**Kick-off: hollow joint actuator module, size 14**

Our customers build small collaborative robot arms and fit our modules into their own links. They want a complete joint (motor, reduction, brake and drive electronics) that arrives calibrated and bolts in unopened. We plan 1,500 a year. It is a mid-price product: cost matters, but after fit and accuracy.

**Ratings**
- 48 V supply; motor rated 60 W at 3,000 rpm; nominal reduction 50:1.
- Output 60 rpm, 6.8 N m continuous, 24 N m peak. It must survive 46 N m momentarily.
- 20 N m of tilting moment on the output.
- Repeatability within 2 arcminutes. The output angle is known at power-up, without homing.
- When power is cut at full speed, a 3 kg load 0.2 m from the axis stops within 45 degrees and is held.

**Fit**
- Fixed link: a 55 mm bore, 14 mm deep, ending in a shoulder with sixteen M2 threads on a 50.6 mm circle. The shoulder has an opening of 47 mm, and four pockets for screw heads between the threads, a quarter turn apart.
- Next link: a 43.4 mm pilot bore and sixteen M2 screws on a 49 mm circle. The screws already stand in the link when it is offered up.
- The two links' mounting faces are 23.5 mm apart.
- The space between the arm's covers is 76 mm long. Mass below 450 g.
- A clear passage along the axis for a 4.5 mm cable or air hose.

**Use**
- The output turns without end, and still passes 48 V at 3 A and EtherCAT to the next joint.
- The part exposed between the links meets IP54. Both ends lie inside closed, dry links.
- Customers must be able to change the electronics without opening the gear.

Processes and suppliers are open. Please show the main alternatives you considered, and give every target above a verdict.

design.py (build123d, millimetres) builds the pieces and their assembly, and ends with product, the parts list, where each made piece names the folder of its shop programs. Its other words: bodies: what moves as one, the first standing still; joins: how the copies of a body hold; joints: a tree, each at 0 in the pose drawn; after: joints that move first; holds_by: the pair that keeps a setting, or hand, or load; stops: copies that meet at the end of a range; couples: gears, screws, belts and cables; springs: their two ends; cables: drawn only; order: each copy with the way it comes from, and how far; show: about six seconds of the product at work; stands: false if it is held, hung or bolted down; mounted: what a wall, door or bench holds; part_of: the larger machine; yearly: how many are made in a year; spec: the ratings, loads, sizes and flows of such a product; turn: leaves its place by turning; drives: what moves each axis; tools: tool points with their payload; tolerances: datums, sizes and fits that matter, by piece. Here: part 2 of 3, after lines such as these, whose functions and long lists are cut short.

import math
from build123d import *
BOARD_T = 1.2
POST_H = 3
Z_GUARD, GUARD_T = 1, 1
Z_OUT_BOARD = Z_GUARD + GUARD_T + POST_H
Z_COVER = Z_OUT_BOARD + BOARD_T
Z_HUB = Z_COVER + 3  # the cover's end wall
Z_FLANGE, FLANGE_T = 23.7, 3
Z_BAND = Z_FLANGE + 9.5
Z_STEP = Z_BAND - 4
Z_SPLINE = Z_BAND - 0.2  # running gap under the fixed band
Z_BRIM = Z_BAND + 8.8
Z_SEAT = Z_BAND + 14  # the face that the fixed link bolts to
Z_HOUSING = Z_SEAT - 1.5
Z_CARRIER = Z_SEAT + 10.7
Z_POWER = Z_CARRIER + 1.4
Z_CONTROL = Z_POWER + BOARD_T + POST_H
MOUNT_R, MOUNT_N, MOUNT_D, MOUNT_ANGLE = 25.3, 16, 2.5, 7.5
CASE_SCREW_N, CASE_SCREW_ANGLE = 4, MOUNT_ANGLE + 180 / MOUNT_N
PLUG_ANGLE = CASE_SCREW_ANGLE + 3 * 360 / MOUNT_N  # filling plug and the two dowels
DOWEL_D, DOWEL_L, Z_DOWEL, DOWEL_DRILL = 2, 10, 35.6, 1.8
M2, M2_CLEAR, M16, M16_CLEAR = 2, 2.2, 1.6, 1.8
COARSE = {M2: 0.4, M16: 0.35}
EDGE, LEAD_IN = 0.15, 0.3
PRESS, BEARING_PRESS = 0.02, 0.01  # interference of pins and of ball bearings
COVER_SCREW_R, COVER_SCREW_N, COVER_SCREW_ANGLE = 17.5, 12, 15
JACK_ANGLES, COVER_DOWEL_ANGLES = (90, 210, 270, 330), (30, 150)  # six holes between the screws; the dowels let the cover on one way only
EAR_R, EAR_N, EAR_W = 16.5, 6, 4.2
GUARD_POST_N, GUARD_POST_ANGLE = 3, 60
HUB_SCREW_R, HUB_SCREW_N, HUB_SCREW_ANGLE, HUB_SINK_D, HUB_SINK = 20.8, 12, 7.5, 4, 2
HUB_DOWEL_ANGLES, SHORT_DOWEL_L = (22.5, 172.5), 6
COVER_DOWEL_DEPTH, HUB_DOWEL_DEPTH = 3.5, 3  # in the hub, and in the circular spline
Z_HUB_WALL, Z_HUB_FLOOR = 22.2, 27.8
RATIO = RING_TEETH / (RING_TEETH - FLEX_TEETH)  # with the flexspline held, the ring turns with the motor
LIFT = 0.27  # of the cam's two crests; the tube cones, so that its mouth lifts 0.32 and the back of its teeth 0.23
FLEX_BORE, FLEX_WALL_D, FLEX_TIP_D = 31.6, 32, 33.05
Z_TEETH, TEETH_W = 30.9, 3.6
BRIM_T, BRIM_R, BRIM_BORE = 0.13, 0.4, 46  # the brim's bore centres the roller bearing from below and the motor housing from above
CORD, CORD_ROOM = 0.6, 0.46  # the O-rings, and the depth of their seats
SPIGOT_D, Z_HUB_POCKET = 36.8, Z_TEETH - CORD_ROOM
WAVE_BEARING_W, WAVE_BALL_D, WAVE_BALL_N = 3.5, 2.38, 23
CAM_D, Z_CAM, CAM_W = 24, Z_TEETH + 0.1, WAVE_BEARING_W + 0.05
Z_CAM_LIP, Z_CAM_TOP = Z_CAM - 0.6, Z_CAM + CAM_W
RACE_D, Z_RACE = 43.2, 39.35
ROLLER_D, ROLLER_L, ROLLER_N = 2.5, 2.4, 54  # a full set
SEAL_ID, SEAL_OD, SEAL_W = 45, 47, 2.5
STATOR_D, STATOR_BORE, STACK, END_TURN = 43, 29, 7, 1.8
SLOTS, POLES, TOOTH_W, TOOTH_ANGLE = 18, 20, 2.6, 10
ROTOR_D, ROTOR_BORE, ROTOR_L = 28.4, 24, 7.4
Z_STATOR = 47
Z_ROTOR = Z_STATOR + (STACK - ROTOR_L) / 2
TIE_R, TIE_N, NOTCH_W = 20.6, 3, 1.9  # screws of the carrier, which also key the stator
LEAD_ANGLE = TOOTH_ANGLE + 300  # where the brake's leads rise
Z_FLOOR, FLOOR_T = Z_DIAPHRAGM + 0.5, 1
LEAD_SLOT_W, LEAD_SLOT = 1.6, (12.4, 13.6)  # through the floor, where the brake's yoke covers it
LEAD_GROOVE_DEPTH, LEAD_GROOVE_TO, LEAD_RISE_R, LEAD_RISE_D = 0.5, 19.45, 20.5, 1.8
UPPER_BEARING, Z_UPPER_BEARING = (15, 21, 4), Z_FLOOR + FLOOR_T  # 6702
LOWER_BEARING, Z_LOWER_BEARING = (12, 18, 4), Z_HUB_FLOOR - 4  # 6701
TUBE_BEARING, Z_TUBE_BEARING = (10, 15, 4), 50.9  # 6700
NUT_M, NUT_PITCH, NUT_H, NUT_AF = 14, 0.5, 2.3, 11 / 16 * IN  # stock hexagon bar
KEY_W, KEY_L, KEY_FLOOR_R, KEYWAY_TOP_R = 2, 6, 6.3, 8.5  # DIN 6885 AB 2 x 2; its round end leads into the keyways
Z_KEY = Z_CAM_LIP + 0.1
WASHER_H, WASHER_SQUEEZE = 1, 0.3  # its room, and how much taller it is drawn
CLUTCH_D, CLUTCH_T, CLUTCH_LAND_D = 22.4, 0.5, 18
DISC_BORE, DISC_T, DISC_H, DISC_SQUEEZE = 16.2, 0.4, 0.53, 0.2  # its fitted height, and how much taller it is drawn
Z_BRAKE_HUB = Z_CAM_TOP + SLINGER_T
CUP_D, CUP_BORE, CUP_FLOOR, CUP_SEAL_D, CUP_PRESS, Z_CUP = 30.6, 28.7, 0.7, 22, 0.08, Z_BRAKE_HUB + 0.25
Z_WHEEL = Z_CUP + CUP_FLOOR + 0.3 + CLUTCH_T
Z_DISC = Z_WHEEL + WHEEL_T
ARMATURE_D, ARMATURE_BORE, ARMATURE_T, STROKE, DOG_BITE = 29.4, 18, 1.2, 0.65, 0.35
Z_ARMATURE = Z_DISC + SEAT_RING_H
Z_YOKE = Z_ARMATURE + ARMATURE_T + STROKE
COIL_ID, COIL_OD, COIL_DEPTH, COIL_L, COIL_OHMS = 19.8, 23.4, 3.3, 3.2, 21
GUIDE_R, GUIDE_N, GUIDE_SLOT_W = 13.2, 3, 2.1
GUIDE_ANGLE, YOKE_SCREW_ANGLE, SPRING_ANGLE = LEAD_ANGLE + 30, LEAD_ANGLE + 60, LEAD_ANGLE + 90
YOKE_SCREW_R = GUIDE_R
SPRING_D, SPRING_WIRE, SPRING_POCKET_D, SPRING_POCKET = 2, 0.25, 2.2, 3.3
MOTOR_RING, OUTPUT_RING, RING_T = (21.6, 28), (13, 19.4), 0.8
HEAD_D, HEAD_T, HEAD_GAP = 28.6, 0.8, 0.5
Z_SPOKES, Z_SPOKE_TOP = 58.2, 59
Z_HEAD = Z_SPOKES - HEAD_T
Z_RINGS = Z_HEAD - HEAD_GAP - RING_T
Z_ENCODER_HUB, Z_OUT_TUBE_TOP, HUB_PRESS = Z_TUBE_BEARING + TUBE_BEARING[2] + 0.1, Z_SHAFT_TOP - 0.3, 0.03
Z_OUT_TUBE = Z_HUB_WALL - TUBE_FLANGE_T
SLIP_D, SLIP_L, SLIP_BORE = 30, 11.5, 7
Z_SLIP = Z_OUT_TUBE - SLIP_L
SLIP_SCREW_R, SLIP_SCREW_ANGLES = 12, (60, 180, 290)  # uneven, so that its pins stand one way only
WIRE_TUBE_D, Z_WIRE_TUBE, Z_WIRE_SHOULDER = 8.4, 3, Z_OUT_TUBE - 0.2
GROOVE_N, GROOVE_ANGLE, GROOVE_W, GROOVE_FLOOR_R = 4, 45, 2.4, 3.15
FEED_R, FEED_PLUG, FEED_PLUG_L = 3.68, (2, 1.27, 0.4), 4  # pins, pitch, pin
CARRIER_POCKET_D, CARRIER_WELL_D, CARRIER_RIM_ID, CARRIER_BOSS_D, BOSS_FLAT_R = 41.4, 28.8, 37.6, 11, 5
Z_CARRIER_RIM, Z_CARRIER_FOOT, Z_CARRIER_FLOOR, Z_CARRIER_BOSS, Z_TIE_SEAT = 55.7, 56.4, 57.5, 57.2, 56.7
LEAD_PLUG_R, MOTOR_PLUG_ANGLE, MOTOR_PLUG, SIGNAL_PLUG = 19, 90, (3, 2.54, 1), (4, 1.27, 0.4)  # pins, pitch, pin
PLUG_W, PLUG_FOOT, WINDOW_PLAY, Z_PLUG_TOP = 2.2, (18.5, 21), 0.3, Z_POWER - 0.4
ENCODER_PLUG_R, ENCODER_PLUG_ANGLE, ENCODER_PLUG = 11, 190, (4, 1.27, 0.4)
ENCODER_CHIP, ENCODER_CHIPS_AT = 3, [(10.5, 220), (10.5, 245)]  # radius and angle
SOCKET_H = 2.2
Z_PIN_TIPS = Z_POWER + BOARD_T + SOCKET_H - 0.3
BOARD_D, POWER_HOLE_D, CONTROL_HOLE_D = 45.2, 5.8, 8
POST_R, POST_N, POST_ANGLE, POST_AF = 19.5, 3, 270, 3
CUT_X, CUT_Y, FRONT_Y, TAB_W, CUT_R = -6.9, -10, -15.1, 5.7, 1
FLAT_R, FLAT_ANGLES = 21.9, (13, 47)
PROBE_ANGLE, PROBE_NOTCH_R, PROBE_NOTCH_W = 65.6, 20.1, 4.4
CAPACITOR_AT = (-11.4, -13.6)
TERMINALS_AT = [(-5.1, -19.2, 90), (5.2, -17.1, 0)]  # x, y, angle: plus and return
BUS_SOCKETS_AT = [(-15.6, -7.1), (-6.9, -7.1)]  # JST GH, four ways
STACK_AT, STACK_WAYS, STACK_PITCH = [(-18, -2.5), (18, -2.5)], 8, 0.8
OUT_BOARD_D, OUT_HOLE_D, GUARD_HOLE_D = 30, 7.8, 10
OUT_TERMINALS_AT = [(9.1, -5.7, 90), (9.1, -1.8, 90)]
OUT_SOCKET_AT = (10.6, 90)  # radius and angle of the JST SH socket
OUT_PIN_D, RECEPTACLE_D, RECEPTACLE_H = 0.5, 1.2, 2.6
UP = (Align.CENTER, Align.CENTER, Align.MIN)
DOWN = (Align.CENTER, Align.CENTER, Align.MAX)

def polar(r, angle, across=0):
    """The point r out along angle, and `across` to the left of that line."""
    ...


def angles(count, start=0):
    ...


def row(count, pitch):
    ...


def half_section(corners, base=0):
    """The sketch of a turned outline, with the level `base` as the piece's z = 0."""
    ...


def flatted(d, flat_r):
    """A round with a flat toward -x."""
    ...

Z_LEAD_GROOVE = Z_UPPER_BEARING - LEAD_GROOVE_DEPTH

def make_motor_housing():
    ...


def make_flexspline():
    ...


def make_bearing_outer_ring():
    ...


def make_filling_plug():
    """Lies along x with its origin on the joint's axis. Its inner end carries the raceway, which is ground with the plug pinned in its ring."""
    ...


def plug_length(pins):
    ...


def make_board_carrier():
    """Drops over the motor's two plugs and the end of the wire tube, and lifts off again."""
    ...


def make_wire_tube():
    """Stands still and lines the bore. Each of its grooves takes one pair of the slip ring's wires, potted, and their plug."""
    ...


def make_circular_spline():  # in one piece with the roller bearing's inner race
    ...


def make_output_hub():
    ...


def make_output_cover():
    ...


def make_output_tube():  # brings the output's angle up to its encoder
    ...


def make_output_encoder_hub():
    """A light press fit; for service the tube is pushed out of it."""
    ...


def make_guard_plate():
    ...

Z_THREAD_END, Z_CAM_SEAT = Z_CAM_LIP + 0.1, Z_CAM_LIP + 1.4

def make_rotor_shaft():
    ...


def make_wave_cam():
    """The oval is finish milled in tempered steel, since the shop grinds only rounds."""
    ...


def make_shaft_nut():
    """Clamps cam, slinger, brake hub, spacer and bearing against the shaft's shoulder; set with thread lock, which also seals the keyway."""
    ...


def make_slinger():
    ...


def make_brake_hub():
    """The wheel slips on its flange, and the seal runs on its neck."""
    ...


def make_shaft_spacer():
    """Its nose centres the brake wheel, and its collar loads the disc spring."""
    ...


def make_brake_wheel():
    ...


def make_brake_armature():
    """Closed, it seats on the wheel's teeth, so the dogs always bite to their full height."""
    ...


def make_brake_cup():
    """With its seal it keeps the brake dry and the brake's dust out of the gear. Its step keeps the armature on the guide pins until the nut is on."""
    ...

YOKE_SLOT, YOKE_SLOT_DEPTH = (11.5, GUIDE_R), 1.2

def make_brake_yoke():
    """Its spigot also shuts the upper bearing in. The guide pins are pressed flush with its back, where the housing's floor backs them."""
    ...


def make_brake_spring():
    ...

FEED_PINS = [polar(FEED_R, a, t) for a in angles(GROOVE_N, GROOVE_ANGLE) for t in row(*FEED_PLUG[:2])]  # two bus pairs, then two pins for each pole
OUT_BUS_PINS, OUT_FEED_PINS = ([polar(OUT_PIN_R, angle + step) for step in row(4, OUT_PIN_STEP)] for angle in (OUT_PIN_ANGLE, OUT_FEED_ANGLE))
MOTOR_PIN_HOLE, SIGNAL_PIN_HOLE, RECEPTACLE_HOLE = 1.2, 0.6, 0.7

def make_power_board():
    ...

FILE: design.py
def control_board_outline():
    """Cut away round the power board's capacitor, terminals and probe pads."""
    with BuildSketch() as outline:
        Circle(BOARD_D / 2)
        for x, y, side in ((CUT_X, CUT_Y, Align.MAX), (-TAB_W / 2, FRONT_Y, Align.MAX), (TAB_W / 2, FRONT_Y, Align.MIN)):
            with Locations((x, y)):
                RectangleRounded(BOARD_D, BOARD_D, CUT_R, align=(side, Align.MAX), mode=Mode.SUBTRACT)
        fillet(outline.vertices().sort_by_distance((CUT_X, FRONT_Y))[0], CUT_R)
        for angle in FLAT_ANGLES:
            with PolarLocations(FLAT_R + 1, 1, angle):
                Rectangle(2, BOARD_D, mode=Mode.SUBTRACT)
        with PolarLocations(PROBE_NOTCH_R + 3, 1, PROBE_ANGLE):
            RectangleRounded(6, PROBE_NOTCH_W, 0.6, mode=Mode.SUBTRACT)
        Circle(CONTROL_HOLE_D / 2, mode=Mode.SUBTRACT)
    return outline.sketch


CONTROL_SCREW_ANGLES = angles(POST_N, POST_ANGLE)[:2]  # the third post only props the board


def make_control_board():
    with BuildPart() as board:
        extrude(control_board_outline(), amount=BOARD_T)
        with Locations(*[polar(POST_R, a) for a in CONTROL_SCREW_ANGLES]):
            Hole(M2_CLEAR / 2)
    return board.part


def output_board_outline():
    with BuildSketch() as outline:
        Circle(OUT_BOARD_D / 2)
        with PolarLocations(EAR_R - 2, EAR_N):
            SlotCenterToCenter(4, EAR_W)
        fillet(outline.vertices().filter_by(lambda v: math.hypot(v.X, v.Y) < OUT_BOARD_D / 2 + 0.01), 0.5)
        Circle(OUT_HOLE_D / 2, mode=Mode.SUBTRACT)
    return outline.sketch


def make_output_board():
    with BuildPart() as board:
        extrude(output_board_outline(), amount=BOARD_T)
        with PolarLocations(EAR_R, EAR_N):
            Hole(M2_CLEAR / 2)
        with Locations(*OUT_BUS_PINS, *OUT_FEED_PINS):
            Hole(RECEPTACLE_HOLE / 2)
    return board.part


# ================================================================ bought parts

def make_ring(bore, outside, width):
    with BuildPart() as ring:
        Cylinder(outside / 2, width, align=UP)
        Hole(bore / 2)
    return ring.part


def make_motor_stator():
    with BuildPart() as stack:
        with BuildSketch():
            Circle(STATOR_D / 2)
            Circle(STATOR_D / 2 - 2.8, mode=Mode.SUBTRACT)
            Circle(STATOR_BORE / 2 + 0.8)
            with PolarLocations((STATOR_D + STATOR_BORE) / 4 - 1, SLOTS, TOOTH_ANGLE):
                Rectangle(5, TOOTH_W)
            Circle(STATOR_BORE / 2, mode=Mode.SUBTRACT)
            with PolarLocations(STATOR_BORE / 2, SLOTS):  # slot mouths
                Rectangle(2, 1.2, mode=Mode.SUBTRACT)
            with PolarLocations(TIE_R + 1, 2 * TIE_N, TOOTH_ANGLE):  # for the screws and the brake's leads
                SlotCenterToCenter(2, NOTCH_W, mode=Mode.SUBTRACT)
        extrude(amount=STACK)
    return stack.part


COIL_END, COIL_R, COIL_DEEP = END_TURN - 0.3, STATOR_BORE / 2 + 0.9, 3


def make_motor_windings():
    with BuildPart() as windings:
        for angle in angles(SLOTS, TOOTH_ANGLE):
            with BuildSketch(Plane((*polar(COIL_R, angle), STACK / 2), (0, 0, 1), (*polar(1, angle), 0))):
                RectangleRounded(STACK + 2 * COIL_END, TOOTH_W + 2.4, 1.2)
                Rectangle(STACK, TOOTH_W, mode=Mode.SUBTRACT)
            extrude(amount=COIL_DEEP)
        with BuildSketch(Plane.XY.offset(STACK + COIL_END - 0.2)):  # the links between the coils
            Circle(COIL_R + 1.3)
            Circle(COIL_R + 0.3, mode=Mode.SUBTRACT)
        extrude(amount=0.5)
    return windings.part


def make_motor_rotor():
    with BuildPart() as rotor:
        Cylinder(ROTOR_D / 2, ROTOR_L, align=UP)
        Hole(ROTOR_BORE / 2)
        with PolarLocations(ROTOR_D / 2, POLES):  # between the magnets
            Box(2.4, 0.5, ROTOR_L, align=UP, mode=Mode.SUBTRACT)
    return rotor.part


def make_thermistor():
    with BuildPart() as bead:
        Box(1, 3, 0.6, align=UP)
        fillet(bead.edges().filter_by(Axis.Z), 0.3)
    return bead.part


def make_bearing_ring(size, outer):
    """One ring of a sealed ball bearing; the outer one carries the seals."""
    bore, outside, width = size
    land = 0.3 * (outside - bore)
    if outer:
        corners = [(outside, 0, 0.2), (outside, width, 0.2), (outside - land, width), (outside - land, width - 0.3),
                   (bore + land + 0.1, width - 0.3), (bore + land + 0.1, 0.3), (outside - land, 0.3), (outside - land, 0)]
    else:
        corners = [(bore, 0, 0.2), (bore + land, 0), (bore + land, width), (bore, width, 0.2)]
    with BuildPart() as ring:
        revolve(half_section(corners), Axis.Z)
    return ring.part


WAVE_BALL_R = (CAM_D + FLEX_BORE) / 4 + 0.05


def make_flexible_bearing_inner():
    """Inner ring with cage and balls: oval on the cam, its track drawn round like the flexspline."""
    with BuildPart() as ring:
        with BuildSketch():
            Circle(WAVE_BALL_R - 0.9)
            Ellipse(CAM_D / 2 + LIFT, CAM_D / 2 - LIFT, mode=Mode.SUBTRACT)
        extrude(amount=WAVE_BEARING_W)
        with Locations((0, 0, WAVE_BEARING_W / 2)):
            with PolarLocations(WAVE_BALL_R, WAVE_BALL_N, 4):
                Sphere(WAVE_BALL_D / 2)
    return ring.part


def make_flexible_bearing_outer():
    with BuildPart() as ring:
        Cylinder(FLEX_BORE / 2, WAVE_BEARING_W, align=UP)
        chamfer(ring.edges().filter_by(GeomType.CIRCLE), 0.25)  # with the mouth's chamfer it leads the crests in
        Hole(WAVE_BALL_R + 0.9)
        with Locations((0, 0, WAVE_BEARING_W / 2)):
            Torus(WAVE_BALL_R, WAVE_BALL_D / 2 + 0.02, mode=Mode.SUBTRACT)
    return ring.part


def make_roller():
    with BuildPart() as roller:
        Cylinder(ROLLER_D / 2, ROLLER_L)
        chamfer(roller.edges().filter_by(GeomType.CIRCLE), 0.2)
    return roller.part


def make_lip_seal():
    with BuildPart() as seal:
        revolve(half_section([(SEAL_OD - 1.2, 0), (SEAL_OD + 0.12, 0), (SEAL_OD + 0.12, SEAL_W), (SEAL_OD - 0.8, SEAL_W), (SEAL_OD - 0.8, 0.8),
                              (SEAL_ID + 0.6, 2), (SEAL_ID - 0.3, 1.7)]), Axis.Z)
    return seal.part


def make_brake_seal():
    with BuildPart() as seal:
        revolve(half_section([(CUP_SEAL_D - 1.2, 0), (CUP_SEAL_D + 0.12, 0), (CUP_SEAL_D + 0.12, CUP_FLOOR), (CLUTCH_LAND_D + 1.4, CUP_FLOOR), (CLUTCH_LAND_D - 0.3, 0.35),
                              (CLUTCH_LAND_D + 0.2, 0.15), (CLUTCH_LAND_D + 1.6, 0.4), (CUP_SEAL_D - 1.2, 0.4)]), Axis.Z)
    return seal.part


def make_disc_spring():
    height = DISC_H + DISC_SQUEEZE
    with BuildPart() as disc:
        revolve(half_section([(CLUTCH_D, 0), (CLUTCH_D, DISC_T), (DISC_BORE, height), (DISC_BORE, height - DISC_T)]), Axis.Z)
    return disc.part


def make_encoder_head():
    """Its two rings of printed coils face the two targets; both chips and the plug stand on its back, between the carrier's spokes."""
    count, pitch, pin = ENCODER_PLUG
    with BuildPart() as head:
        Cylinder(HEAD_D / 2, HEAD_T, align=UP)
        extrude(flatted(CARRIER_BOSS_D + 0.05, BOSS_FLAT_R + 0.03), amount=HEAD_T, mode=Mode.SUBTRACT)
        with Locations((0, 0, HEAD_T)):
            for r, angle in ENCODER_CHIPS_AT:
                with PolarLocations(r, 1, angle):
                    Box(ENCODER_CHIP, ENCODER_CHIP, 0.6, align=UP)
            with PolarLocations(ENCODER_PLUG_R, 1, ENCODER_PLUG_ANGLE):
                Box(2, count * pitch, Z_PLUG_TOP - Z_SPOKES, align=UP)
                with Locations(*[(0, t) for t in row(count, pitch)]):
                    Cylinder(pin / 2, Z_PIN_TIPS - Z_SPOKES, align=UP)
    return head.part


def make_o_ring(bore):
    with BuildPart() as ring:
        Torus((bore + CORD) / 2, CORD / 2)
    return ring.part


def make_wave_washer():
    bore, outside, sheet = LOWER_BEARING[1] - 3.4, LOWER_BEARING[1] - 0.3, 0.2
    rise = (WASHER_H + WASHER_SQUEEZE - sheet) / 2
    rims = [Edge.make_spline([(*polar(d / 2, a), rise + rise * math.cos(math.radians(3 * a))) for a in angles(36)], periodic=True) for d in (bore, outside)]
    with BuildPart() as washer:
        extrude(Face.make_surface_from_curves(*rims), amount=sheet, dir=(0, 0, 1))
    return washer.part


SLIP_SLEEVE_D, SLIP_DRUM_D, SLIP_END = 11, 16, 1.5


def make_slip_ring_case():
    with BuildPart() as case:
        revolve(half_section([(SLIP_SLEEVE_D + 0.1, 0), (SLIP_D, 0, LEAD_IN), (SLIP_D, SLIP_L, LEAD_IN), (SLIP_SLEEVE_D + 0.1, SLIP_L),
                              (SLIP_SLEEVE_D + 0.1, SLIP_L - SLIP_END), (SLIP_DRUM_D + 3, SLIP_L - SLIP_END), (SLIP_DRUM_D + 3, SLIP_END),
                              (SLIP_SLEEVE_D + 0.1, SLIP_END)]), Axis.Z)
        with Locations(*[polar(SLIP_SCREW_R, a) for a in SLIP_SCREW_ANGLES]):
            Hole(M2_CLEAR / 2)
        with Locations(*OUT_BUS_PINS, *OUT_FEED_PINS):
            Cylinder(OUT_PIN_D / 2, Z_SLIP - Z_COVER - 0.6, align=DOWN)
    return case.part


def make_slip_ring_sleeve():
    with BuildPart() as sleeve:
        Cylinder(SLIP_SLEEVE_D / 2, Z_WIRE_SHOULDER - Z_SLIP, align=UP)
        with Locations((0, 0, SLIP_L / 2)):
            Cylinder(SLIP_DRUM_D / 2 - 0.5, SLIP_L - 2 * SLIP_END - 0.1)
            with Locations(*[(0, 0, z) for z in row(6, 1.3)]):  # its six tracks
                Cylinder(SLIP_DRUM_D / 2, 0.9)
        Hole(SLIP_BORE / 2)
    return sleeve.part


def make_key():
    with BuildPart() as key:
        with BuildSketch(Plane.YZ):
            with Locations((0, KEY_W / 2)):
                Rectangle(KEY_W, KEY_L - KEY_W / 2, align=(Align.CENTER, Align.MIN))
                Circle(KEY_W / 2)
        extrude(amount=KEY_W)
    return key.part


def make_dowel(d, length):
    with BuildPart() as pin:
        Cylinder(d / 2, length, align=UP)
        chamfer(pin.edges().filter_by(GeomType.CIRCLE), EDGE)
    return pin.part


def make_cap_screw(d, length):
    """ISO 4762."""
    head = {M16: 3, M2: 3.8}[d]
    with BuildPart() as screw:
        revolve(half_section([(0, -length), (d, -length, 0.2), (d, 0), (head, 0), (head, d, 0.15), (0, d)]), Axis.Z)
        with BuildSketch(Plane.XY.offset(d)):
            RegularPolygon(0.75, 6, major_radius=False)
        extrude(amount=-0.55 * d, mode=Mode.SUBTRACT)
    return screw.part


def make_pan_screw(d, length, head_d, head_h):
    """With a cross recess."""
    with BuildPart() as screw:
        revolve(half_section([(0, -length), (d, -length, 0.2), (d, 0), (head_d, 0), (head_d, head_h, 0, 0.4), (0, head_h)]), Axis.Z)
        with Locations((0, 0, head_h)):
            Box(d, 0.5, 0.6 * head_h, align=DOWN, mode=Mode.SUBTRACT)
            Box(0.5, d, 0.6 * head_h, align=DOWN, mode=Mode.SUBTRACT)
    return screw.part


POST_THREAD, POST_STUD = 2.6, 4


def make_post():
    with BuildPart() as post:
        with BuildSketch():
            RegularPolygon(POST_AF / 2, 6, major_radius=False)
        extrude(amount=POST_H)
        Cylinder(M2 / 2, POST_STUD, align=DOWN)
        with Locations((0, 0, POST_H)):
            Cylinder(M2 / 2, POST_THREAD, align=DOWN, mode=Mode.SUBTRACT)
    return post.part


def make_lead_plug(pins):
    """Stands on the stator with its leads in its foot. The carrier drops over it, and the power board mates with it as it is set down."""
    count, pitch, pin = pins
    stator_top = Z_STATOR + STACK
    with BuildPart() as plug:
        with Locations((sum(PLUG_FOOT) / 2 - LEAD_PLUG_R, 0)):
            Box(PLUG_FOOT[1] - PLUG_FOOT[0], plug_length(pins), Z_CARRIER_RIM - 0.1 - stator_top, align=UP)
        with BuildSketch(Plane.XY.offset(Z_CARRIER_RIM - 0.1 - stator_top)):
            SlotOverall(plug_length(pins), PLUG_W, rotation=90)
        extrude(amount=Z_PLUG_TOP - Z_CARRIER_RIM + 0.1)
        chamfer(plug.edges().group_by(Axis.Z)[-1], LEAD_IN)
        with Locations(*[(0, t, Z_PLUG_TOP - stator_top) for t in row(count, pitch)]):
            Cylinder(pin / 2, Z_PIN_TIPS - Z_PLUG_TOP, align=UP)
    return plug.part


def make_feed_plug():
    """Lies in a groove of the wire tube, within its round, so that it passes through the output tube."""
    count, pitch, pin = FEED_PLUG
    with BuildPart() as plug:
        with BuildSketch():
            with Locations((GROOVE_FLOOR_R, 0)):
                Rectangle(2, GROOVE_W - 0.1, align=(Align.MIN, Align.CENTER))
            Circle(WIRE_TUBE_D / 2 - 0.03, mode=Mode.INTERSECT)
        extrude(amount=-FEED_PLUG_L)
        with Locations(*[(FEED_R, t) for t in row(count, pitch)]):
            Cylinder(pin / 2, Z_PIN_TIPS - Z_SPOKE_TOP, align=UP)
    return plug.part


def make_receptacle():
    """Takes one pin of the slip ring; its tail is soldered through the output board."""
    with BuildPart() as receptacle:
        Cylinder(RECEPTACLE_D / 2, RECEPTACLE_H, align=UP)
        Cylinder(RECEPTACLE_HOLE / 2 - 0.05, BOARD_T + 1, align=DOWN)
        with Locations((0, 0, RECEPTACLE_H)):
            CounterSinkHole(OUT_PIN_D / 2, RECEPTACLE_D / 2 - 0.1, RECEPTACLE_H - 0.2, 90)
    return receptacle.part


def make_lead_socket(pins):
    count, pitch, pin = pins
    with BuildPart() as socket:
        Box(pin + 1.5, count * pitch + 0.4, SOCKET_H, align=UP)
        with Locations(*[(0, t) for t in row(count, pitch)]):
            Hole(pin / 2)
    return socket.part


def make_stack_connector(upper):
    """One half of a mezzanine connector; the plug's blade stands in the socket."""
    length = STACK_WAYS * STACK_PITCH + 1.2
    with BuildPart() as half:
        Box(3, length, 1 if upper else POST_H - 1, align=UP)
        with Locations((0, 0, 1 if upper else 0.6)):
            Box(1.2, length - 1.2, 1.3 if upper else 2, align=UP, mode=Mode.ADD if upper else Mode.SUBTRACT)
        with Locations(*[(0, t) for t in row(STACK_WAYS, STACK_PITCH)]):
            Box(4.2, 0.3, 0.15, align=UP)
    return half.part


def make_bulk_capacitor():
    with BuildPart() as can:
        revolve(half_section([(0, 0.5), (6.3, 0.5), (6.3, 1.6), (5.8, 1.9), (6.3, 2.2), (6.3, 7.7, 0, 0.3), (0, 7.7)]), Axis.Z)
        with BuildSketch() as base:
            Rectangle(6.6, 6.6)
            chamfer(base.vertices().group_by(Axis.X)[-1], 1.2)
        extrude(amount=1.2)
    return can.part


def make_power_terminal():
    """Takes a stripped wire from above; the window in its side releases it."""
    with BuildPart() as terminal:
        Box(2.7, 3.8, 5, align=UP)
        with Locations((0, 0, 5)):
            Hole(0.85, 4.4)
        with Locations((0, 0, 0.5)):
            Box(2.1, 3.8, 2.1, align=UP, mode=Mode.SUBTRACT)
    return terminal.part


def make_bus_socket():
    """JST BM04B-GHS-TBT."""
    with BuildPart() as socket:
        Box(8.25, 4.25, 4.2, align=UP)
        with Locations((0, 0.5, 4.2)):
            Box(6.4, 2.2, 3.4, align=DOWN, mode=Mode.SUBTRACT)
        with Locations((0, -1.1, 4.2)):  # for the plug's latch
            Box(5, 1.2, 1.6, align=DOWN, mode=Mode.SUBTRACT)
        with Locations(*[(t, 0.5, 0.8) for t in row(4, 1.25)]):
            Box(0.2, 0.6, 2.4, align=UP)
    return socket.part


def make_output_socket():
    """JST SM04B-SRSS-TB. It lies under the guard plate, and its plug enters from the board's edge."""
    with BuildPart() as socket:
        Box(4.25, 6, 2.95, align=UP)
        with Locations((4.25 / 2, 0, 0.4)):
            Box(3.4, 5.1, 2.2, align=(Align.MAX, Align.CENTER, Align.MIN), mode=Mode.SUBTRACT)
        with Locations(*[(-1.5, t, 1.5) for t in row(4, 1)]):
            Box(2.6, 0.2, 0.2, align=(Align.MIN, Align.CENTER, Align.CENTER))
    return socket.part


# ================================================================ assembly

def at(z, r=0, angle=0, flip=False):
    return Rot(0, 0, angle) * Location((r, 0, z), (180 * flip, 0, 0))


def on_board(z, x, y, angle=0, flip=False):
    return Location((x, y, z), (0, 0, angle)) * Rot(180 * flip, 0, 0)


THERMISTOR_R, THERMISTOR_ANGLE, Z_STATOR_TOP = 17.8, LEAD_ANGLE + 360 / SLOTS, Z_STATOR + STACK
Z_COIL_TOP = Z_STATOR_TOP + COIL_END
Z_POWER_TOP, Z_CONTROL_TOP = Z_POWER + BOARD_T, Z_CONTROL + BOARD_T

if __name__ == "__main__":
    roller, spring, terminal, bus_socket = make_roller(), make_brake_spring(), make_power_terminal(), make_bus_socket()
    dowel, short_dowel = make_dowel(DOWEL_D + 0.008, DOWEL_L), make_dowel(DOWEL_D + PRESS, SHORT_DOWEL_L)
    case_screw, hub_screw, cover_screw, slip_screw = (make_cap_screw(M2, length) for length in (12, 4, 6, 16))
    carrier_screw, yoke_screw = make_cap_screw(M16, 12), make_pan_screw(M16, 4, 3.2, 1.3)  # ISO 7045
    board_screw, post = make_pan_screw(M2, 3, 3.5, 0.9), make_post()  # JCIS 10-70 type 3
    feed_plug, feed_socket, receptacle = make_feed_plug(), make_lead_socket(FEED_PLUG), make_receptacle()
    stack_socket, stack_plug = make_stack_connector(False), make_stack_connector(True)
    assembly = Compound(children=[
        at(Z_HOUSING) * make_motor_housing(),  # Motor housing-1
        at(Z_BRIM) * make_flexspline(),  # Flexspline-1
        at(Z_BAND) * make_bearing_outer_ring(),  # Roller bearing outer ring-1
        at(Z_RACE, 0, PLUG_ANGLE) * make_filling_plug(),  # Filling plug-1
        *[at(Z_RACE, RACE_D / 2, a) * Rot(0, 45 * (-1) ** k, 0) * roller for k, a in enumerate(angles(ROLLER_N, PLUG_ANGLE))],  # Crossed roller
        *[at(Z_DOWEL, MOUNT_R, a) * dowel for a in angles(2, PLUG_ANGLE)],  # Dowel
        at(Z_BAND + 0.1) * make_lip_seal(),  # Lip seal-1
        at(Z_HOUSING - CORD_ROOM / 2) * make_o_ring(BRIM_BORE),  # Housing O-ring-1
        at(Z_BRIM + CORD_ROOM / 2) * make_o_ring(BRIM_BORE),  # Brim O-ring-1
        *[at(Z_SEAT, MOUNT_R, a) * case_screw for a in angles(CASE_SCREW_N, CASE_SCREW_ANGLE)],  # Housing screw
        at(Z_STATOR) * make_motor_stator(),  # Motor stator-1
        at(Z_STATOR) * make_motor_windings(),  # Motor windings-1
        at(Z_COIL_TOP, THERMISTOR_R, THERMISTOR_ANGLE) * make_thermistor(),  # Thermistor-1
        at(Z_ROTOR) * make_motor_rotor(),  # Motor rotor-1
        at(Z_LOWER_BEARING) * make_rotor_shaft(),  # Rotor shaft-1
        at(Z_UPPER_BEARING) * make_bearing_ring(UPPER_BEARING, True),  # Upper bearing outer ring-1
        at(Z_UPPER_BEARING) * make_bearing_ring(UPPER_BEARING, False),  # Upper bearing inner ring-1
        at(Z_LOWER_BEARING) * make_bearing_ring(LOWER_BEARING, True),  # Lower bearing outer ring-1
        at(Z_LOWER_BEARING) * make_bearing_ring(LOWER_BEARING, False),  # Lower bearing inner ring-1
        at(Z_TUBE_BEARING) * make_bearing_ring(TUBE_BEARING, True),  # Tube bearing outer ring-1
        at(Z_TUBE_BEARING) * make_bearing_ring(TUBE_BEARING, False),  # Tube bearing inner ring-1
        at(Z_LOWER_BEARING - WASHER_H - WASHER_SQUEEZE) * make_wave_washer(),  # Wave washer-1
        at(Z_WHEEL) * make_shaft_spacer(),  # Shaft spacer-1
        at(Z_KEY, KEY_FLOOR_R) * make_key(),  # Key-1
        at(Z_CAM) * make_wave_cam(),  # Wave generator cam-1
        at(Z_CAM) * make_flexible_bearing_inner(),  # Flexible bearing inner ring-1
        at(Z_CAM) * make_flexible_bearing_outer(),  # Flexible bearing outer ring-1
        at(Z_CAM_LIP - NUT_H) * make_shaft_nut(),  # Shaft nut-1
        at(Z_YOKE) * make_brake_yoke(),  # Brake yoke-1
        at(Z_YOKE + COIL_DEPTH - COIL_L) * make_ring(COIL_ID + 0.1, COIL_OD - 0.1, COIL_L),  # Brake coil-1
        *[at(Z_FLOOR - SHORT_DOWEL_L, GUIDE_R, a) * short_dowel for a in angles(GUIDE_N, GUIDE_ANGLE)],  # Brake guide pin
        *[at(Z_ARMATURE + ARMATURE_T, GUIDE_R, a) * spring for a in angles(GUIDE_N, SPRING_ANGLE)],  # Brake spring
        *[at(Z_FLOOR + FLOOR_T, YOKE_SCREW_R, a) * yoke_screw for a in angles(GUIDE_N, YOKE_SCREW_ANGLE)],  # Yoke screw
        at(Z_ARMATURE) * make_brake_armature(),  # Brake armature-1
        at(Z_DISC) * make_disc_spring(),  # Disc spring-1
        at(Z_WHEEL) * make_brake_wheel(),  # Brake wheel-1
        at(Z_BRAKE_HUB) * make_brake_hub(),  # Brake hub-1
        at(Z_CUP) * make_brake_cup(),  # Brake cup-1
        at(Z_CUP) * make_brake_seal(),  # Brake seal-1
        at(Z_CAM_TOP) * make_slinger(),  # Slinger-1
        at(Z_SPLINE) * make_circular_spline(),  # Circular spline-1
        at(Z_TEETH - CORD_ROOM / 2) * make_o_ring(SPIGOT_D - 2 * CORD),  # Hub O-ring-1
        at(Z_HUB) * make_output_hub(),  # Output hub-1
        *[at(Z_STEP + HUB_SINK, HUB_SCREW_R, a, True) * hub_screw for a in angles(HUB_SCREW_N, HUB_SCREW_ANGLE)],  # Hub screw
        *[at(Z_SPLINE + HUB_DOWEL_DEPTH, HUB_SCREW_R, a, True) * short_dowel for a in HUB_DOWEL_ANGLES],  # Hub dowel
        *[at(Z_HUB + COVER_DOWEL_DEPTH, COVER_SCREW_R, a, True) * short_dowel for a in COVER_DOWEL_ANGLES],  # Cover dowel
        at(Z_COVER) * make_output_cover(),  # Output cover-1
        *[at(Z_COVER, COVER_SCREW_R, a, True) * cover_screw for a in angles(COVER_SCREW_N, COVER_SCREW_ANGLE)],  # Cover screw
        at(Z_OUT_TUBE) * make_output_tube(),  # Output tube-1
        at(Z_WIRE_TUBE) * make_wire_tube(),  # Wire tube-1
        at(Z_SLIP) * make_slip_ring_case(),  # Slip ring case-1
        at(Z_SLIP) * make_slip_ring_sleeve(),  # Slip ring sleeve-1
        *[at(Z_SLIP, SLIP_SCREW_R, a, True) * slip_screw for a in SLIP_SCREW_ANGLES],  # Slip ring screw
        *[at(Z_SPOKE_TOP, 0, a) * feed_plug for a in angles(GROOVE_N, GROOVE_ANGLE)],  # Feed plug
        at(Z_RINGS) * make_ring(*MOTOR_RING, RING_T),  # Motor encoder ring-1
        at(Z_ENCODER_HUB) * make_output_encoder_hub(),  # Output encoder hub-1
        at(Z_RINGS) * make_ring(*OUTPUT_RING, RING_T),  # Output encoder ring-1
        at(Z_HEAD) * make_encoder_head(),  # Encoder head-1
        at(Z_CARRIER) * make_board_carrier(),  # Board carrier-1
        *[at(Z_TIE_SEAT, TIE_R, a) * carrier_screw for a in angles(TIE_N, TOOTH_ANGLE)],  # Carrier screw
        at(Z_STATOR_TOP, LEAD_PLUG_R, MOTOR_PLUG_ANGLE) * make_lead_plug(MOTOR_PLUG),  # Motor plug-1
        at(Z_STATOR_TOP, LEAD_PLUG_R, LEAD_ANGLE) * make_lead_plug(SIGNAL_PLUG),  # Signal plug-1
        at(Z_POWER) * make_power_board(),  # Power board-1
        at(Z_POWER_TOP, LEAD_PLUG_R, MOTOR_PLUG_ANGLE) * make_lead_socket(MOTOR_PLUG),  # Motor socket-1
        at(Z_POWER_TOP, LEAD_PLUG_R, LEAD_ANGLE) * make_lead_socket(SIGNAL_PLUG),  # Signal socket-1
        at(Z_POWER_TOP, ENCODER_PLUG_R, ENCODER_PLUG_ANGLE) * make_lead_socket(ENCODER_PLUG),  # Encoder socket-1
        *[at(Z_POWER_TOP, FEED_R, a) * feed_socket for a in angles(GROOVE_N, GROOVE_ANGLE)],  # Feed socket
        on_board(Z_POWER_TOP, *CAPACITOR_AT) * make_bulk_capacitor(),  # Bulk capacitor-1
        *[on_board(Z_POWER_TOP, *place) * terminal for place in TERMINALS_AT],  # Power terminal
        *[on_board(Z_POWER_TOP, *place) * stack_socket for place in STACK_AT],  # Stack socket
        *[at(Z_POWER_TOP, POST_R, a) * post for a in angles(POST_N, POST_ANGLE)],  # Board post
        at(Z_CONTROL) * make_control_board(),  # Control board-1
        *[on_board(Z_CONTROL, *place, flip=True) * stack_plug for place in STACK_AT],  # Stack plug
        *[on_board(Z_CONTROL_TOP, *place) * bus_socket for place in BUS_SOCKETS_AT],  # Bus socket
        *[at(Z_CONTROL_TOP, POST_R, a) * board_screw for a in CONTROL_SCREW_ANGLES],  # Board screw
        at(Z_OUT_BOARD) * make_output_board(),  # Output board-1
        *[on_board(Z_COVER, *pin) * receptacle for pin in OUT_BUS_PINS + OUT_FEED_PINS],  # Pin receptacle
        *[on_board(Z_OUT_BOARD, *place, flip=True) * terminal for place in OUT_TERMINALS_AT],  # Output terminal
        at(Z_OUT_BOARD, *OUT_SOCKET_AT, True) * make_output_socket(),  # Output socket-1
        *[at(Z_OUT_BOARD, EAR_R, a, True) * post for a in angles(GUARD_POST_N, GUARD_POST_ANGLE)],  # Guard post
        at(Z_GUARD) * make_guard_plate(),  # Guard plate-1
        *[at(Z_GUARD, EAR_R, a, True) * board_screw for a in angles(GUARD_POST_N, GUARD_POST_ANGLE)],  # Guard screw
    ])


# ================================================================ product

def copies(name, count):
    return [f"{name}-{k + 1}" for k in range(count)]


def tapped(d, r, places, z0, z1):
    return [{"male": False, "d": d, "pitch": COARSE[d], "from": [*polar(r, a), z0], "to": [*polar(r, a), z1]} for a in places]


def stud(length):
    return [{"male": True, "d": M2, "pitch": COARSE[M2], "from": [0, 0, 0], "to": [0, 0, -length]}]


def made(folder, material, finish, **more):
    return {"folder": folder, "material": material, "finish": finish, **more}


def bought(name, material, finish, grams, **more):
    return {"bought": name, "material": material, "finish": finish, "grams": grams, **more}


def from_above(*names, travel=30):
    return {"put": list(names), "from": [0, 0, 1], "travel": travel}


def from_below(*names, travel=30):
    return {"put": list(names), "from": [0, 0, -1], "travel": travel}


def wire(d, colour, body, *points):
    return {"d": d, "finish": f"{colour} plastic", "through": [[body, list(point), list(way)] for point, way in points]}


def straight_wire(d, colour, body, start, end):
    way = [b - a for a, b in zip(start, end)]
    return wire(d, colour, body, (start, way), (end, way))


def brake_wire(colour, across):
    """Out of the yoke's slot, through the housing's floor and along its groove, up a notch of the stator into the plug."""
    out, slant, up = (*polar(1, LEAD_ANGLE), 0), (*polar(1, LEAD_ANGLE), 0.8), (0, 0, 1)
    spot = lambda r, z: (*polar(r, LEAD_ANGLE, across), z)
    z_run = Z_LEAD_GROOVE + LEAD_GROOVE_DEPTH / 2
    return wire(0.4, colour, "frame", (spot(YOKE_SLOT[0], Z_YOKE + COIL_DEPTH), slant), (spot(LEAD_SLOT[1] + 0.6, z_run), out), (spot(LEAD_RISE_R - 1.5, z_run), out),
                (spot(LEAD_RISE_R, z_run + 1.5), up), (spot(LEAD_RISE_R, Z_STATOR_TOP), up))

def motor_wire(colour, k):
    """From the k-th coil beside the plug, over the stator's back, into the plug's foot."""
    start, r, z = MOTOR_PLUG_ANGLE - 360 / SLOTS * (k + 1), PLUG_FOOT[0] + 0.5 + 0.8 * k, Z_STATOR_TOP + 0.8
    round_to_plug = [((*polar(r, a), z), (*polar(1, a + 90), 0)) for a in range(int(start) + 15, MOTOR_PLUG_ANGLE - 20, 20)]
    return wire(0.7, colour, "frame", ((*polar(COIL_R + COIL_DEEP, start), z), (*polar(1, start + 60), 0)), *round_to_plug,
                ((*polar(r, MOTOR_PLUG_ANGLE, -plug_length(MOTOR_PLUG) / 2), z), (*polar(1, MOTOR_PLUG_ANGLE + 80), 0)))


def drawing(base, datums, features, toward=(0, 1)):
    """Tolerances of a turned piece whose origin lies at the level `base`; each face is given by a diameter and a level."""
    spot = lambda d, z: [toward[0] * d / 2, toward[1] * d / 2, z - base]
    return {"general": GENERAL, "datums": [spot(*datum) for datum in datums], "features": [{"at": spot(d, z), **held} for d, z, held in features]}


AXIS = {"at": [0, 0, Z_RACE], "axis": [0, 0, 1]}
SILVER, BLACK_ALUMINIUM, BLACK_STEEL = "silver anodised aluminium", "black anodised", "blackened steel"
MOTOR = "frameless torque motor 43 x 7, bore 24, 48 V, 60 W at 3000 rpm, 0.19 N m continuous up to 3060 rpm, 0.67 N m peak, 4500 rpm briefly"
WAVE_BEARING = "flexible ball bearing 24 x 31.6 x 3.5 for a wave generator"
SLIP_RING = "through-bore slip ring 30 x 11.5, bore 7, 2 x 5 A and 4 x 100BASE-TX, pins on its case"
ENCODER = "dual inductive encoder 28.6 x 11, two targets, absolute 19 bit each, 5 V 60 mA, BiSS-C at 3.3 V"
SHORT_DOWEL = "hardened oversize dowel pin 2.02 x 6, steel"
STACK_CONNECTOR = "mezzanine connector 2 x 8, 0.8 pitch, 3 mm stack"
TERMINAL = "push-in wire terminal, one pole, upright, 18 to 24 AWG, 8 A"
BOARD_SCREW = "low pan head screw M2 x 3, cross recess, with nylon patch"
POST = "male-female hexagon standoff M2 x 3 + 4, 3 across flats"
POST_THREADS = stud(POST_STUD) + tapped(M2, 0, [0], POST_H, POST_H - POST_THREAD)
GENERAL = "ISO 2768-fH"
POWER_BOARD_PARTS = ["Motor socket-1", "Signal socket-1", "Encoder socket-1", "Bulk capacitor-1", *copies("Feed socket", GROOVE_N), *copies("Power terminal", 2), *copies("Stack socket", 2)]
FILL = [*polar(1, PLUG_ANGLE), 0]
WIRE_COLOURS = [(0.6, "yellow"), (0.6, "orange"), (0.6, "white"), (0.6, "blue"), *2 * [(0.9, "red")], *2 * [(0.9, "black")]]

product = {
    "name": "Robot joint actuator module, size 14 strain wave gear, ratio 50",  # the gear's nominal ratio; with the ring as output it gives 51
    "yearly": 1500,
    "part_of": "collaborative robot arm",
    "stands": False,
    "mounted": ["Motor housing-1"],
    "pieces": {
        "Motor housing": made("motor_housing", "aluminium 6061-T6", SILVER),
        "Board carrier": made("board_carrier", "aluminium 6061-T6", BLACK_ALUMINIUM),
        "Flexspline": made("flexspline", "alloy steel 42CrMo4", BLACK_STEEL),  # bar tempered to 36 HRC
        "Roller bearing outer ring": made("bearing_outer_ring", "bearing steel 100Cr6", BLACK_STEEL),
        "Filling plug": made("filling_plug", "bearing steel 100Cr6", BLACK_STEEL),
        "Circular spline": made("circular_spline", "alloy steel 42CrMo4", "ground steel"),  # bar tempered to 32 HRC, for the teeth; the race is hardened
        "Output hub": made("output_hub", "aluminium 7075-T6", BLACK_ALUMINIUM),
        "Output cover": made("output_cover", "aluminium 7075-T6", BLACK_ALUMINIUM),
        "Output tube": made("output_tube", "aluminium 7075-T6", "aluminium"),
        "Wire tube": made("wire_tube", "aluminium 7075-T6", BLACK_ALUMINIUM),
        "Rotor shaft": made("rotor_shaft", "aluminium 7075-T6", "aluminium",
                            threads=[{"male": True, "d": NUT_M, "pitch": NUT_PITCH, "from": [0, 0, Z_HUB_FLOOR - Z_LOWER_BEARING], "to": [0, 0, Z_THREAD_END - Z_LOWER_BEARING]}]),
        "Shaft nut": made("shaft_nut", "free-cutting steel 11SMnPb30", BLACK_STEEL,
                          threads=[{"male": False, "d": NUT_M, "pitch": NUT_PITCH, "from": [0, 0, 0], "to": [0, 0, NUT_H]}]),
        "Shaft spacer": made("shaft_spacer", "aluminium 7075-T6", "dark grey anodised"),
        "Wave generator cam": made("wave_cam", "alloy steel 42CrMo4", BLACK_STEEL),
        "Brake yoke": made("brake_yoke", "mild steel S235", "zinc steel"),
        "Brake armature": made("brake_armature", "case-hardening steel 16MnCr5", BLACK_STEEL),
        "Brake wheel": made("brake_wheel", "spring steel", BLACK_STEEL),
        "Brake hub": made("brake_hub", "steel C45", "ground steel"),
        "Brake cup": made("brake_cup", "aluminium 7075-T6", "aluminium"),
        "Slinger": made("slinger", "stainless spring steel 301", "bright steel"),
        "Brake spring": made("brake_spring", "spring steel", "bright steel"),
        "Output encoder hub": made("output_encoder_hub", "aluminium 6061-T6", "aluminium"),
        "Guard plate": made("guard_plate", "PC", "clear"),
        "Power board": made("power_board", "FR4", "green"),
        "Control board": made("control_board", "FR4", "green"),
        "Output board": made("output_board", "FR4", "green"),
        # Motor, coil, flexible bearing, seals, disc spring, encoder and slip ring are made to order: no stock size is this slim.
        "Motor stator": bought(MOTOR, "laminated silicon steel", "steel", 28),
        "Motor windings": bought(MOTOR, "copper", "copper", 12),
        "Motor rotor": bought(MOTOR, "steel ring with neodymium magnets", "nickel", 9.5),
        "Thermistor": bought("NTC thermistor 10 k, with leads", "epoxy", "black plastic", 0.005),
        "Brake coil": bought(f"self-bonded coil 19.9 x 23.3 x 3.2, 220 turns, {COIL_OHMS} ohm, 48 V for 20 ms, 1 W held", "copper", "copper", 1.9),
        "Flexible bearing inner ring": bought(WAVE_BEARING, "bearing steel", "ground steel", 3.5),
        "Flexible bearing outer ring": bought(WAVE_BEARING, "bearing steel", "ground steel", 2.3),
        "Crossed roller": bought("bearing roller 2.5 x 2.4, grade G2", "bearing steel", "ground steel", 0.09),
        "Upper bearing outer ring": bought("ball bearing 6702-2RS, 15 x 21 x 4", "bearing steel", "ground steel", 2),
        "Upper bearing inner ring": bought("ball bearing 6702-2RS, 15 x 21 x 4", "bearing steel", "ground steel", 1.4),
        "Lower bearing outer ring": bought("ball bearing 6701-2RS, 12 x 18 x 4", "bearing steel", "ground steel", 1.8),
        "Lower bearing inner ring": bought("ball bearing 6701-2RS, 12 x 18 x 4", "bearing steel", "ground steel", 1.1),
        "Tube bearing outer ring": bought("ball bearing 6700-2RS, 10 x 15 x 4", "bearing steel", "ground steel", 1.1),
        "Tube bearing inner ring": bought("ball bearing 6700-2RS, 10 x 15 x 4", "bearing steel", "ground steel", 0.8),
        "Wave washer": bought("wave spring washer 17.7 x 14.6 x 0.2, free height 1.6, 15 N at 1", "spring steel", "bright steel", 0.1, flexible=True),
        "Lip seal": bought("rotary shaft seal 45 x 47 x 2.5, nbr", "rubber NBR", "black rubber", 0.4),
        "Brake seal": bought("rotary shaft seal 18 x 22 x 0.7, single lip, fkm", "rubber FKM", "black rubber", 0.1),
        "Disc spring": bought("disc spring 22.4 x 16.2 x 0.4, free height 0.9, 120 N at 0.53", "spring steel", BLACK_STEEL, 0.59, flexible=True),
        "Housing O-ring": bought("O-ring 46 x 0.6, nbr", "rubber NBR", "black rubber", 0.05),
        "Brim O-ring": bought("O-ring 46 x 0.6, nbr", "rubber NBR", "black rubber", 0.05),
        "Hub O-ring": bought("O-ring 35.6 x 0.6, nbr", "rubber NBR", "black rubber", 0.04),
        "Slip ring case": bought(SLIP_RING, "aluminium", "aluminium", 14),
        "Slip ring sleeve": bought(SLIP_RING, "gold-plated brass in epoxy", "gold", 5),
        "Encoder head": bought(ENCODER, "FR4", "green", 1),
        "Motor encoder ring": bought(ENCODER, "FR4", "green", 0.4),
        "Output encoder ring": bought(ENCODER, "FR4", "green", 0.26),
        "Key": bought("parallel key DIN6885 AB 2 x 2 x 6, one end round, steel C45", "steel C45", "bright steel", 0.18),
        "Hub dowel": bought(SHORT_DOWEL, "hardened steel, 60 HRC", "ground steel", 0.15),
        "Cover dowel": bought(SHORT_DOWEL, "hardened steel, 60 HRC", "ground steel", 0.15),
        "Dowel": bought("hardened dowel pin 2 m6 x 10, steel, ISO 8734", "hardened steel, 60 HRC", "ground steel", 0.24),
        "Brake guide pin": bought(SHORT_DOWEL, "hardened steel, 60 HRC", "ground steel", 0.15),
        # The cap screws are grade 12.9 and set with thread lock, which also seals the holes in the housing's floor.
        "Housing screw": {"bought": "ISO4762 M2x12", "finish": BLACK_STEEL},
        "Hub screw": {"bought": "ISO4762 M2x4", "finish": BLACK_STEEL},
        "Cover screw": {"bought": "ISO4762 M2x6", "finish": BLACK_STEEL},
        "Slip ring screw": {"bought": "ISO4762 M2x16", "finish": BLACK_STEEL},
        "Carrier screw": {"bought": "ISO4762 M1.6x12", "finish": BLACK_STEEL},
        "Yoke screw": {"bought": "ISO7045 M1.6x4", "finish": BLACK_STEEL},
        "Board screw": bought(BOARD_SCREW, "steel", BLACK_STEEL, 0.13, threads=stud(3)),
        "Guard screw": bought(BOARD_SCREW, "steel", BLACK_STEEL, 0.13, threads=stud(3)),  # 0.02 N m, so that the plastic doesn't craze; the patch holds it
        "Board post": bought(POST, "steel", BLACK_STEEL, 0.22, threads=POST_THREADS),
        "Guard post": bought(POST, "steel", BLACK_STEEL, 0.22, threads=POST_THREADS),
        "Motor plug": bought("stator plug, 3 pins of 1 mm, 2.54 pitch, 8 A", "PA6-GF30", "black plastic", 0.25),
        "Motor socket": bought("bottom-entry socket, 3 ways, 2.54 pitch, 8 A", "PA6-GF30", "black plastic", 0.15),
        "Signal plug": bought("stator plug for crimped pins, 4 ways, 1.27 pitch, 3 A", "PA6-GF30", "black plastic", 0.12),
        "Signal socket": bought("bottom-entry socket, 4 ways, 1.27 pitch, 3 A", "PA6-GF30", "black plastic", 0.06),
        "Encoder socket": bought("bottom-entry socket, 4 ways, 1.27 pitch, 3 A", "PA6-GF30", "black plastic", 0.06),
        "Feed plug": bought("strip plug, 2 pins, 1.27 pitch, 3 A a pin", "PA6-GF30", "black plastic", 0.03),
        "Feed socket": bought("bottom-entry socket, 2 ways, 1.27 pitch, 3 A a pin", "PA6-GF30", "black plastic", 0.03),
        "Pin receptacle": bought("solder-tail receptacle for a pin of 0.5, 3 A", "gold-plated brass", "gold", 0.025),
        "Stack socket": bought(STACK_CONNECTOR + ", socket", "PA6-GF30", "black plastic", 0.1),
        "Stack plug": bought(STACK_CONNECTOR + ", plug", "PA6-GF30", "black plastic", 0.08),
        "Bulk capacitor": bought("hybrid polymer capacitor 22 uF 63 V, 6.3 x 7.7", "aluminium", "aluminium", 0.45),
        "Power terminal": bought(TERMINAL, "tinned copper alloy", "#6e6e72 metal", 0.15),
        "Output terminal": bought(TERMINAL, "tinned copper alloy", "#6e6e72 metal", 0.15),
        "Output socket": bought("socket JST SH SM04B-SRSS-TB, 4 ways", "PA6-GF30", "#d4d4d2 plastic", 0.1),
        "Bus socket": bought("socket JST GH BM04B-GHS-TBT, 4 ways", "PA6-GF30", "#d4d4d2 plastic", 0.2),
    },
    "bodies": {
        "frame": ["Motor housing-1"],
        "output": ["Circular spline-1", "Hub O-ring-1", "Output hub-1", "Output cover-1", "Output tube-1", "Lower bearing outer ring-1", "Wave washer-1",
                   "Tube bearing inner ring-1", "Output encoder hub-1", "Output encoder ring-1", "Slip ring case-1", "Output board-1", "Output socket-1", "Guard plate-1",
                   *copies("Hub screw", HUB_SCREW_N), *copies("Cover screw", COVER_SCREW_N), *copies("Slip ring screw", 3), *copies("Hub dowel", 2), *copies("Cover dowel", 2),
                   *copies("Output terminal", 2), *copies("Pin receptacle", 8), *copies("Guard post", GUARD_POST_N), *copies("Guard screw", GUARD_POST_N)],
        "rotor": ["Rotor shaft-1", "Motor rotor-1", "Upper bearing inner ring-1", "Lower bearing inner ring-1", "Tube bearing outer ring-1", "Shaft spacer-1",
                  "Key-1", "Disc spring-1", "Brake hub-1", "Slinger-1", "Wave generator cam-1", "Flexible bearing inner ring-1", "Shaft nut-1", "Motor encoder ring-1"],
        "wheel": ["Brake wheel-1"],
        "armature": ["Brake armature-1"],
    },
    "joins": [
        ["Motor stator-1", "Motor housing-1", "glue"], ["Thermistor-1", "Motor windings-1", "glue"], ["Motor rotor-1", "Rotor shaft-1", "glue"],
        ["Brake coil-1", "Brake yoke-1", "glue"], ["Motor plug-1", "Motor stator-1", "glue"], ["Signal plug-1", "Motor stator-1", "glue"],
        ["Slip ring sleeve-1", "Wire tube-1", "glue"], *[[plug, "Wire tube-1", "glue"] for plug in copies("Feed plug", GROOVE_N)],
        ["Encoder head-1", "Board carrier-1", "glue"], ["Motor encoder ring-1", "Rotor shaft-1", "glue"], ["Output encoder ring-1", "Output encoder hub-1", "glue"],
        ["Output encoder hub-1", "Output tube-1", "press"], ["Brake cup-1", "Brake yoke-1", "press"], ["Brake seal-1", "Brake cup-1", "press"],
        ["Flexible bearing inner ring-1", "Wave generator cam-1", "press"], ["Flexible bearing outer ring-1", "Flexspline-1", "press"],
        ["Lower bearing inner ring-1", "Rotor shaft-1", "press"], ["Tube bearing outer ring-1", "Rotor shaft-1", "press"],
        ["Lip seal-1", "Roller bearing outer ring-1", "press"], ["Filling plug-1", "Roller bearing outer ring-1", "press"],  # and pinned by a dowel
        *[[pin, "Roller bearing outer ring-1", "press"] for pin in copies("Dowel", 2)],  # m6 in H7, a light drive fit, and shut in by the housing's flange
        *[[pin, "Output hub-1", "press"] for pin in copies("Hub dowel", 2) + copies("Cover dowel", 2)],
        *[[pin, "Brake yoke-1", "press"] for pin in copies("Brake guide pin", GUIDE_N)],
        *[[part, "Power board-1", "solder"] for part in POWER_BOARD_PARTS],
        *[[part, "Control board-1", "solder"] for part in copies("Stack plug", 2) + copies("Bus socket", 2)],
        *[[part, "Output board-1", "solder"] for part in ["Output socket-1", *copies("Output terminal", 2), *copies("Pin receptacle", 8)]],
    ],
    "joints": [
        {"name": "output", "type": "hinge", "on": "frame", "moves": "output", **AXIS, "after": {"brake": STROKE}},
        {"name": "rotor", "type": "hinge", "on": "frame", "moves": "rotor", **AXIS},
        {"name": "clutch", "type": "hinge", "on": "rotor", "moves": "wheel", **AXIS, "holds_by": ["Disc spring-1", "Brake wheel-1"], "after": {"brake": STROKE}},
        # The coil lifts the armature and the springs close it, at any speed.
        {"name": "brake", "type": "slide", "on": "frame", "moves": "armature", "at": [0, 0, Z_ARMATURE], "axis": [0, 0, 1], "range": [0, STROKE]},
    ],
    "stops": [{"joint": "brake", "at": 0, "between": ["Brake armature-1", "Brake wheel-1"]},
              {"joint": "brake", "at": STROKE, "between": ["Brake armature-1", "Brake yoke-1"]}],
    # The cam doesn't touch the circular spline: it drives it through the flexible bearing and the flexspline's teeth
    "couples": [{"follows": "rotor", "drive": "output", "ratio": RATIO, "between": ["Wave generator cam-1", "Circular spline-1"]}],
    "springs": [{"copy": f"Brake spring-{k + 1}", "from": ["armature", [*polar(GUIDE_R, a), Z_ARMATURE + ARMATURE_T]],
                 "to": ["frame", [*polar(GUIDE_R, a), Z_YOKE + SPRING_POCKET]]} for k, a in enumerate(angles(GUIDE_N, SPRING_ANGLE))],
    # 0.19 and 0.67 N m through 51 at 70% give 6.8 and 24 N m; 360 degrees a second take 3060 rpm.
    "drives": [{"joint": "output", "by": ["Motor stator-1", "Motor rotor-1"], "rated": 6.8, "peak": 24, "speed": 360, "brake": True}],
    "tools": [{"on": "Output cover-1", "at": [0, 0, Z_FLANGE], "payload_kg": 5}],
    # Rails: 48 V from the host at the two power terminals, 2 A for this joint (6 A for a second), and up to 4 A passed on through a fuse of its own;
    #   9 V 0.3 A from the power board's step-down converter for the gate drivers; from it 5 V 0.1 A for the encoder and 3.3 V 0.35 A for the logic.
    # Motor: three MOSFET half bridges on the power board, motor socket and plug, three leads; 1.7 A rated, 6 A peak.
    # Brake: a low-side switch with its diode on the power board, inner pins of the signal plug, two leads past the stator; 2.3 A for 20 ms, 0.22 A held.
    # Thermistor: outer pins of the signal plug, to the controller's converter. Encoder: its head plugs into the power board; BiSS-C, no cable.
    # Next joint: 48 V and EtherCAT go through four feed plugs, down the wire tube and through the slip ring, whose pins plug into the output board.
    # Stop: the host's stop circuit cuts the 48 V. A coasting motor makes 36 V at most and a braking one drives the rail up: under 40 V and over 55 V
    #   a comparator shuts the gate drivers and the brake's switch, with no firmware. The dogs catch the wheel, and the clutch takes the energy:
    "cables": [
        *[motor_wire(colour, k) for k, colour in enumerate(("yellow", "blue", "red"))],
        brake_wire("red", -0.25), brake_wire("black", 0.25),
        *[straight_wire(0.3, "white", "frame", (*polar(THERMISTOR_R + t, THERMISTOR_ANGLE, -1.5), Z_COIL_TOP + 0.4),
                        (*polar(THERMISTOR_R + 0.6 + t, LEAD_ANGLE, plug_length(SIGNAL_PLUG) / 2 - 0.5), Z_COIL_TOP + 0.5)) for t in row(2, 0.4)],
        *[straight_wire(d, colour, "frame", (*pin, Z_SPOKE_TOP - FEED_PLUG_L), (*pin, Z_WIRE_SHOULDER)) for (d, colour), pin in zip(WIRE_COLOURS, FEED_PINS)],
    ],
    # From the shaft spacer to the output tube the joint stands on its housing, upside down.
    "order": [
        {"group": "roller bearing", "steps": [
            {"put": ["Circular spline-1"]}, from_above("Roller bearing outer ring-1"),
            *[{"put": [f"Crossed roller-{k + 1}"], "turn": {**AXIS, "angle": -k * 360 / ROLLER_N}, "from": FILL, "travel": 10} for k in range(ROLLER_N - 1, 0, -1)],
            {"put": ["Crossed roller-1"], "from": FILL, "travel": 10}, {"put": ["Filling plug-1"], "from": FILL, "travel": 10},
            from_above(*copies("Dowel", 2)), from_below("Lip seal-1"), from_above("Brim O-ring-1")]},
        {"group": "brake magnet", "steps": [{"put": ["Brake yoke-1"]}, from_above(*copies("Brake guide pin", GUIDE_N)), from_below("Brake coil-1")]},
        {"group": "brake cup", "steps": [{"put": ["Brake cup-1"]}, from_below("Brake seal-1")]},
        {"group": "stator", "steps": [{"put": ["Motor stator-1", "Motor windings-1"]}, from_above("Thermistor-1"), from_above("Motor plug-1", "Signal plug-1")]},
        {"group": "rotor", "steps": [{"put": ["Rotor shaft-1"]}, from_below("Motor rotor-1", travel=40), from_above("Motor encoder ring-1")]},
        {"group": "wave generator", "steps": [{"put": ["Wave generator cam-1"]}, from_above("Flexible bearing inner ring-1", "Flexible bearing outer ring-1")]},
        {"group": "hub", "steps": [{"put": ["Output hub-1"]}, from_above("Hub O-ring-1", *copies("Hub dowel", 2)), from_below(*copies("Cover dowel", 2))]},
        {"group": "slip ring", "steps": [{"put": ["Wire tube-1"]}, from_below("Slip ring case-1", "Slip ring sleeve-1"), from_above(*copies("Feed plug", GROOVE_N))]},
        {"group": "output encoder", "steps": [{"put": ["Output encoder hub-1"]}, from_above("Output encoder ring-1")]},
        {"group": "carrier", "steps": [{"put": ["Board carrier-1"]}, from_below("Encoder head-1")]},
        {"group": "power board", "steps": [{"put": ["Power board-1"]}, from_above(*POWER_BOARD_PARTS)]},
        {"group": "control board", "steps": [{"put": ["Control board-1"]}, from_above(*copies("Bus socket", 2)), from_below(*copies("Stack plug", 2))]},
        {"group": "output board", "steps": [{"put": ["Output board-1"]}, from_below("Output socket-1", *copies("Output terminal", 2)), from_above(*copies("Pin receptacle", 8))]},
        {"put": ["Motor housing-1"]},
        from_below("Upper bearing outer ring-1", "Upper bearing inner ring-1"), from_below("@brake magnet"), from_above(*copies("Yoke screw", GUIDE_N)),
        from_above("@stator"), from_above("@rotor", travel=45),
        from_below("Shaft spacer-1"), from_below(*copies("Brake spring", GUIDE_N)), from_below("Brake armature-1"), from_below("Disc spring-1"),
        from_below("Brake wheel-1"), from_below("Key-1"), from_below("Brake hub-1"), from_below("@brake cup"), from_below("Slinger-1"),
        from_below("Housing O-ring-1"), from_below("Flexspline-1"), from_below("@wave generator"), from_below("Shaft nut-1"),
        from_below("@roller bearing"), from_above(*copies("Housing screw", CASE_SCREW_N)),
        from_below("@hub"), from_below(*copies("Hub screw", HUB_SCREW_N)),
        from_below("Lower bearing outer ring-1", "Lower bearing inner ring-1"), from_below("Wave washer-1"), from_below("Output tube-1", travel=55),
        from_above("Tube bearing outer ring-1", "Tube bearing inner ring-1"), from_above("@output encoder"),
        from_below("@slip ring", travel=65), from_below(*copies("Slip ring screw", 3)),
        from_above("@carrier"), from_above(*copies("Carrier screw", TIE_N)),
        from_above("@power board"), from_above(*copies("Board post", POST_N)), from_above("@control board"), from_above(*copies("Board screw", 2)),
        from_below("Output cover-1"), from_below(*copies("Cover screw", COVER_SCREW_N)),  # over a bead of sealant in the hub's groove
        from_below("@output board"), from_below(*copies("Guard post", GUARD_POST_N)), from_below("Guard plate-1"), from_below(*copies("Guard screw", GUARD_POST_N)),
    ],
    "show": [{"move": {"brake": STROKE}, "seconds": 0.4}, {"move": {"output": 360}, "seconds": 2.5}, {"move": {"output": -90}, "seconds": 2},
             {"move": {"output": 0}, "seconds": 0.8}, {"move": {"brake": 0}, "seconds": 0.4}],
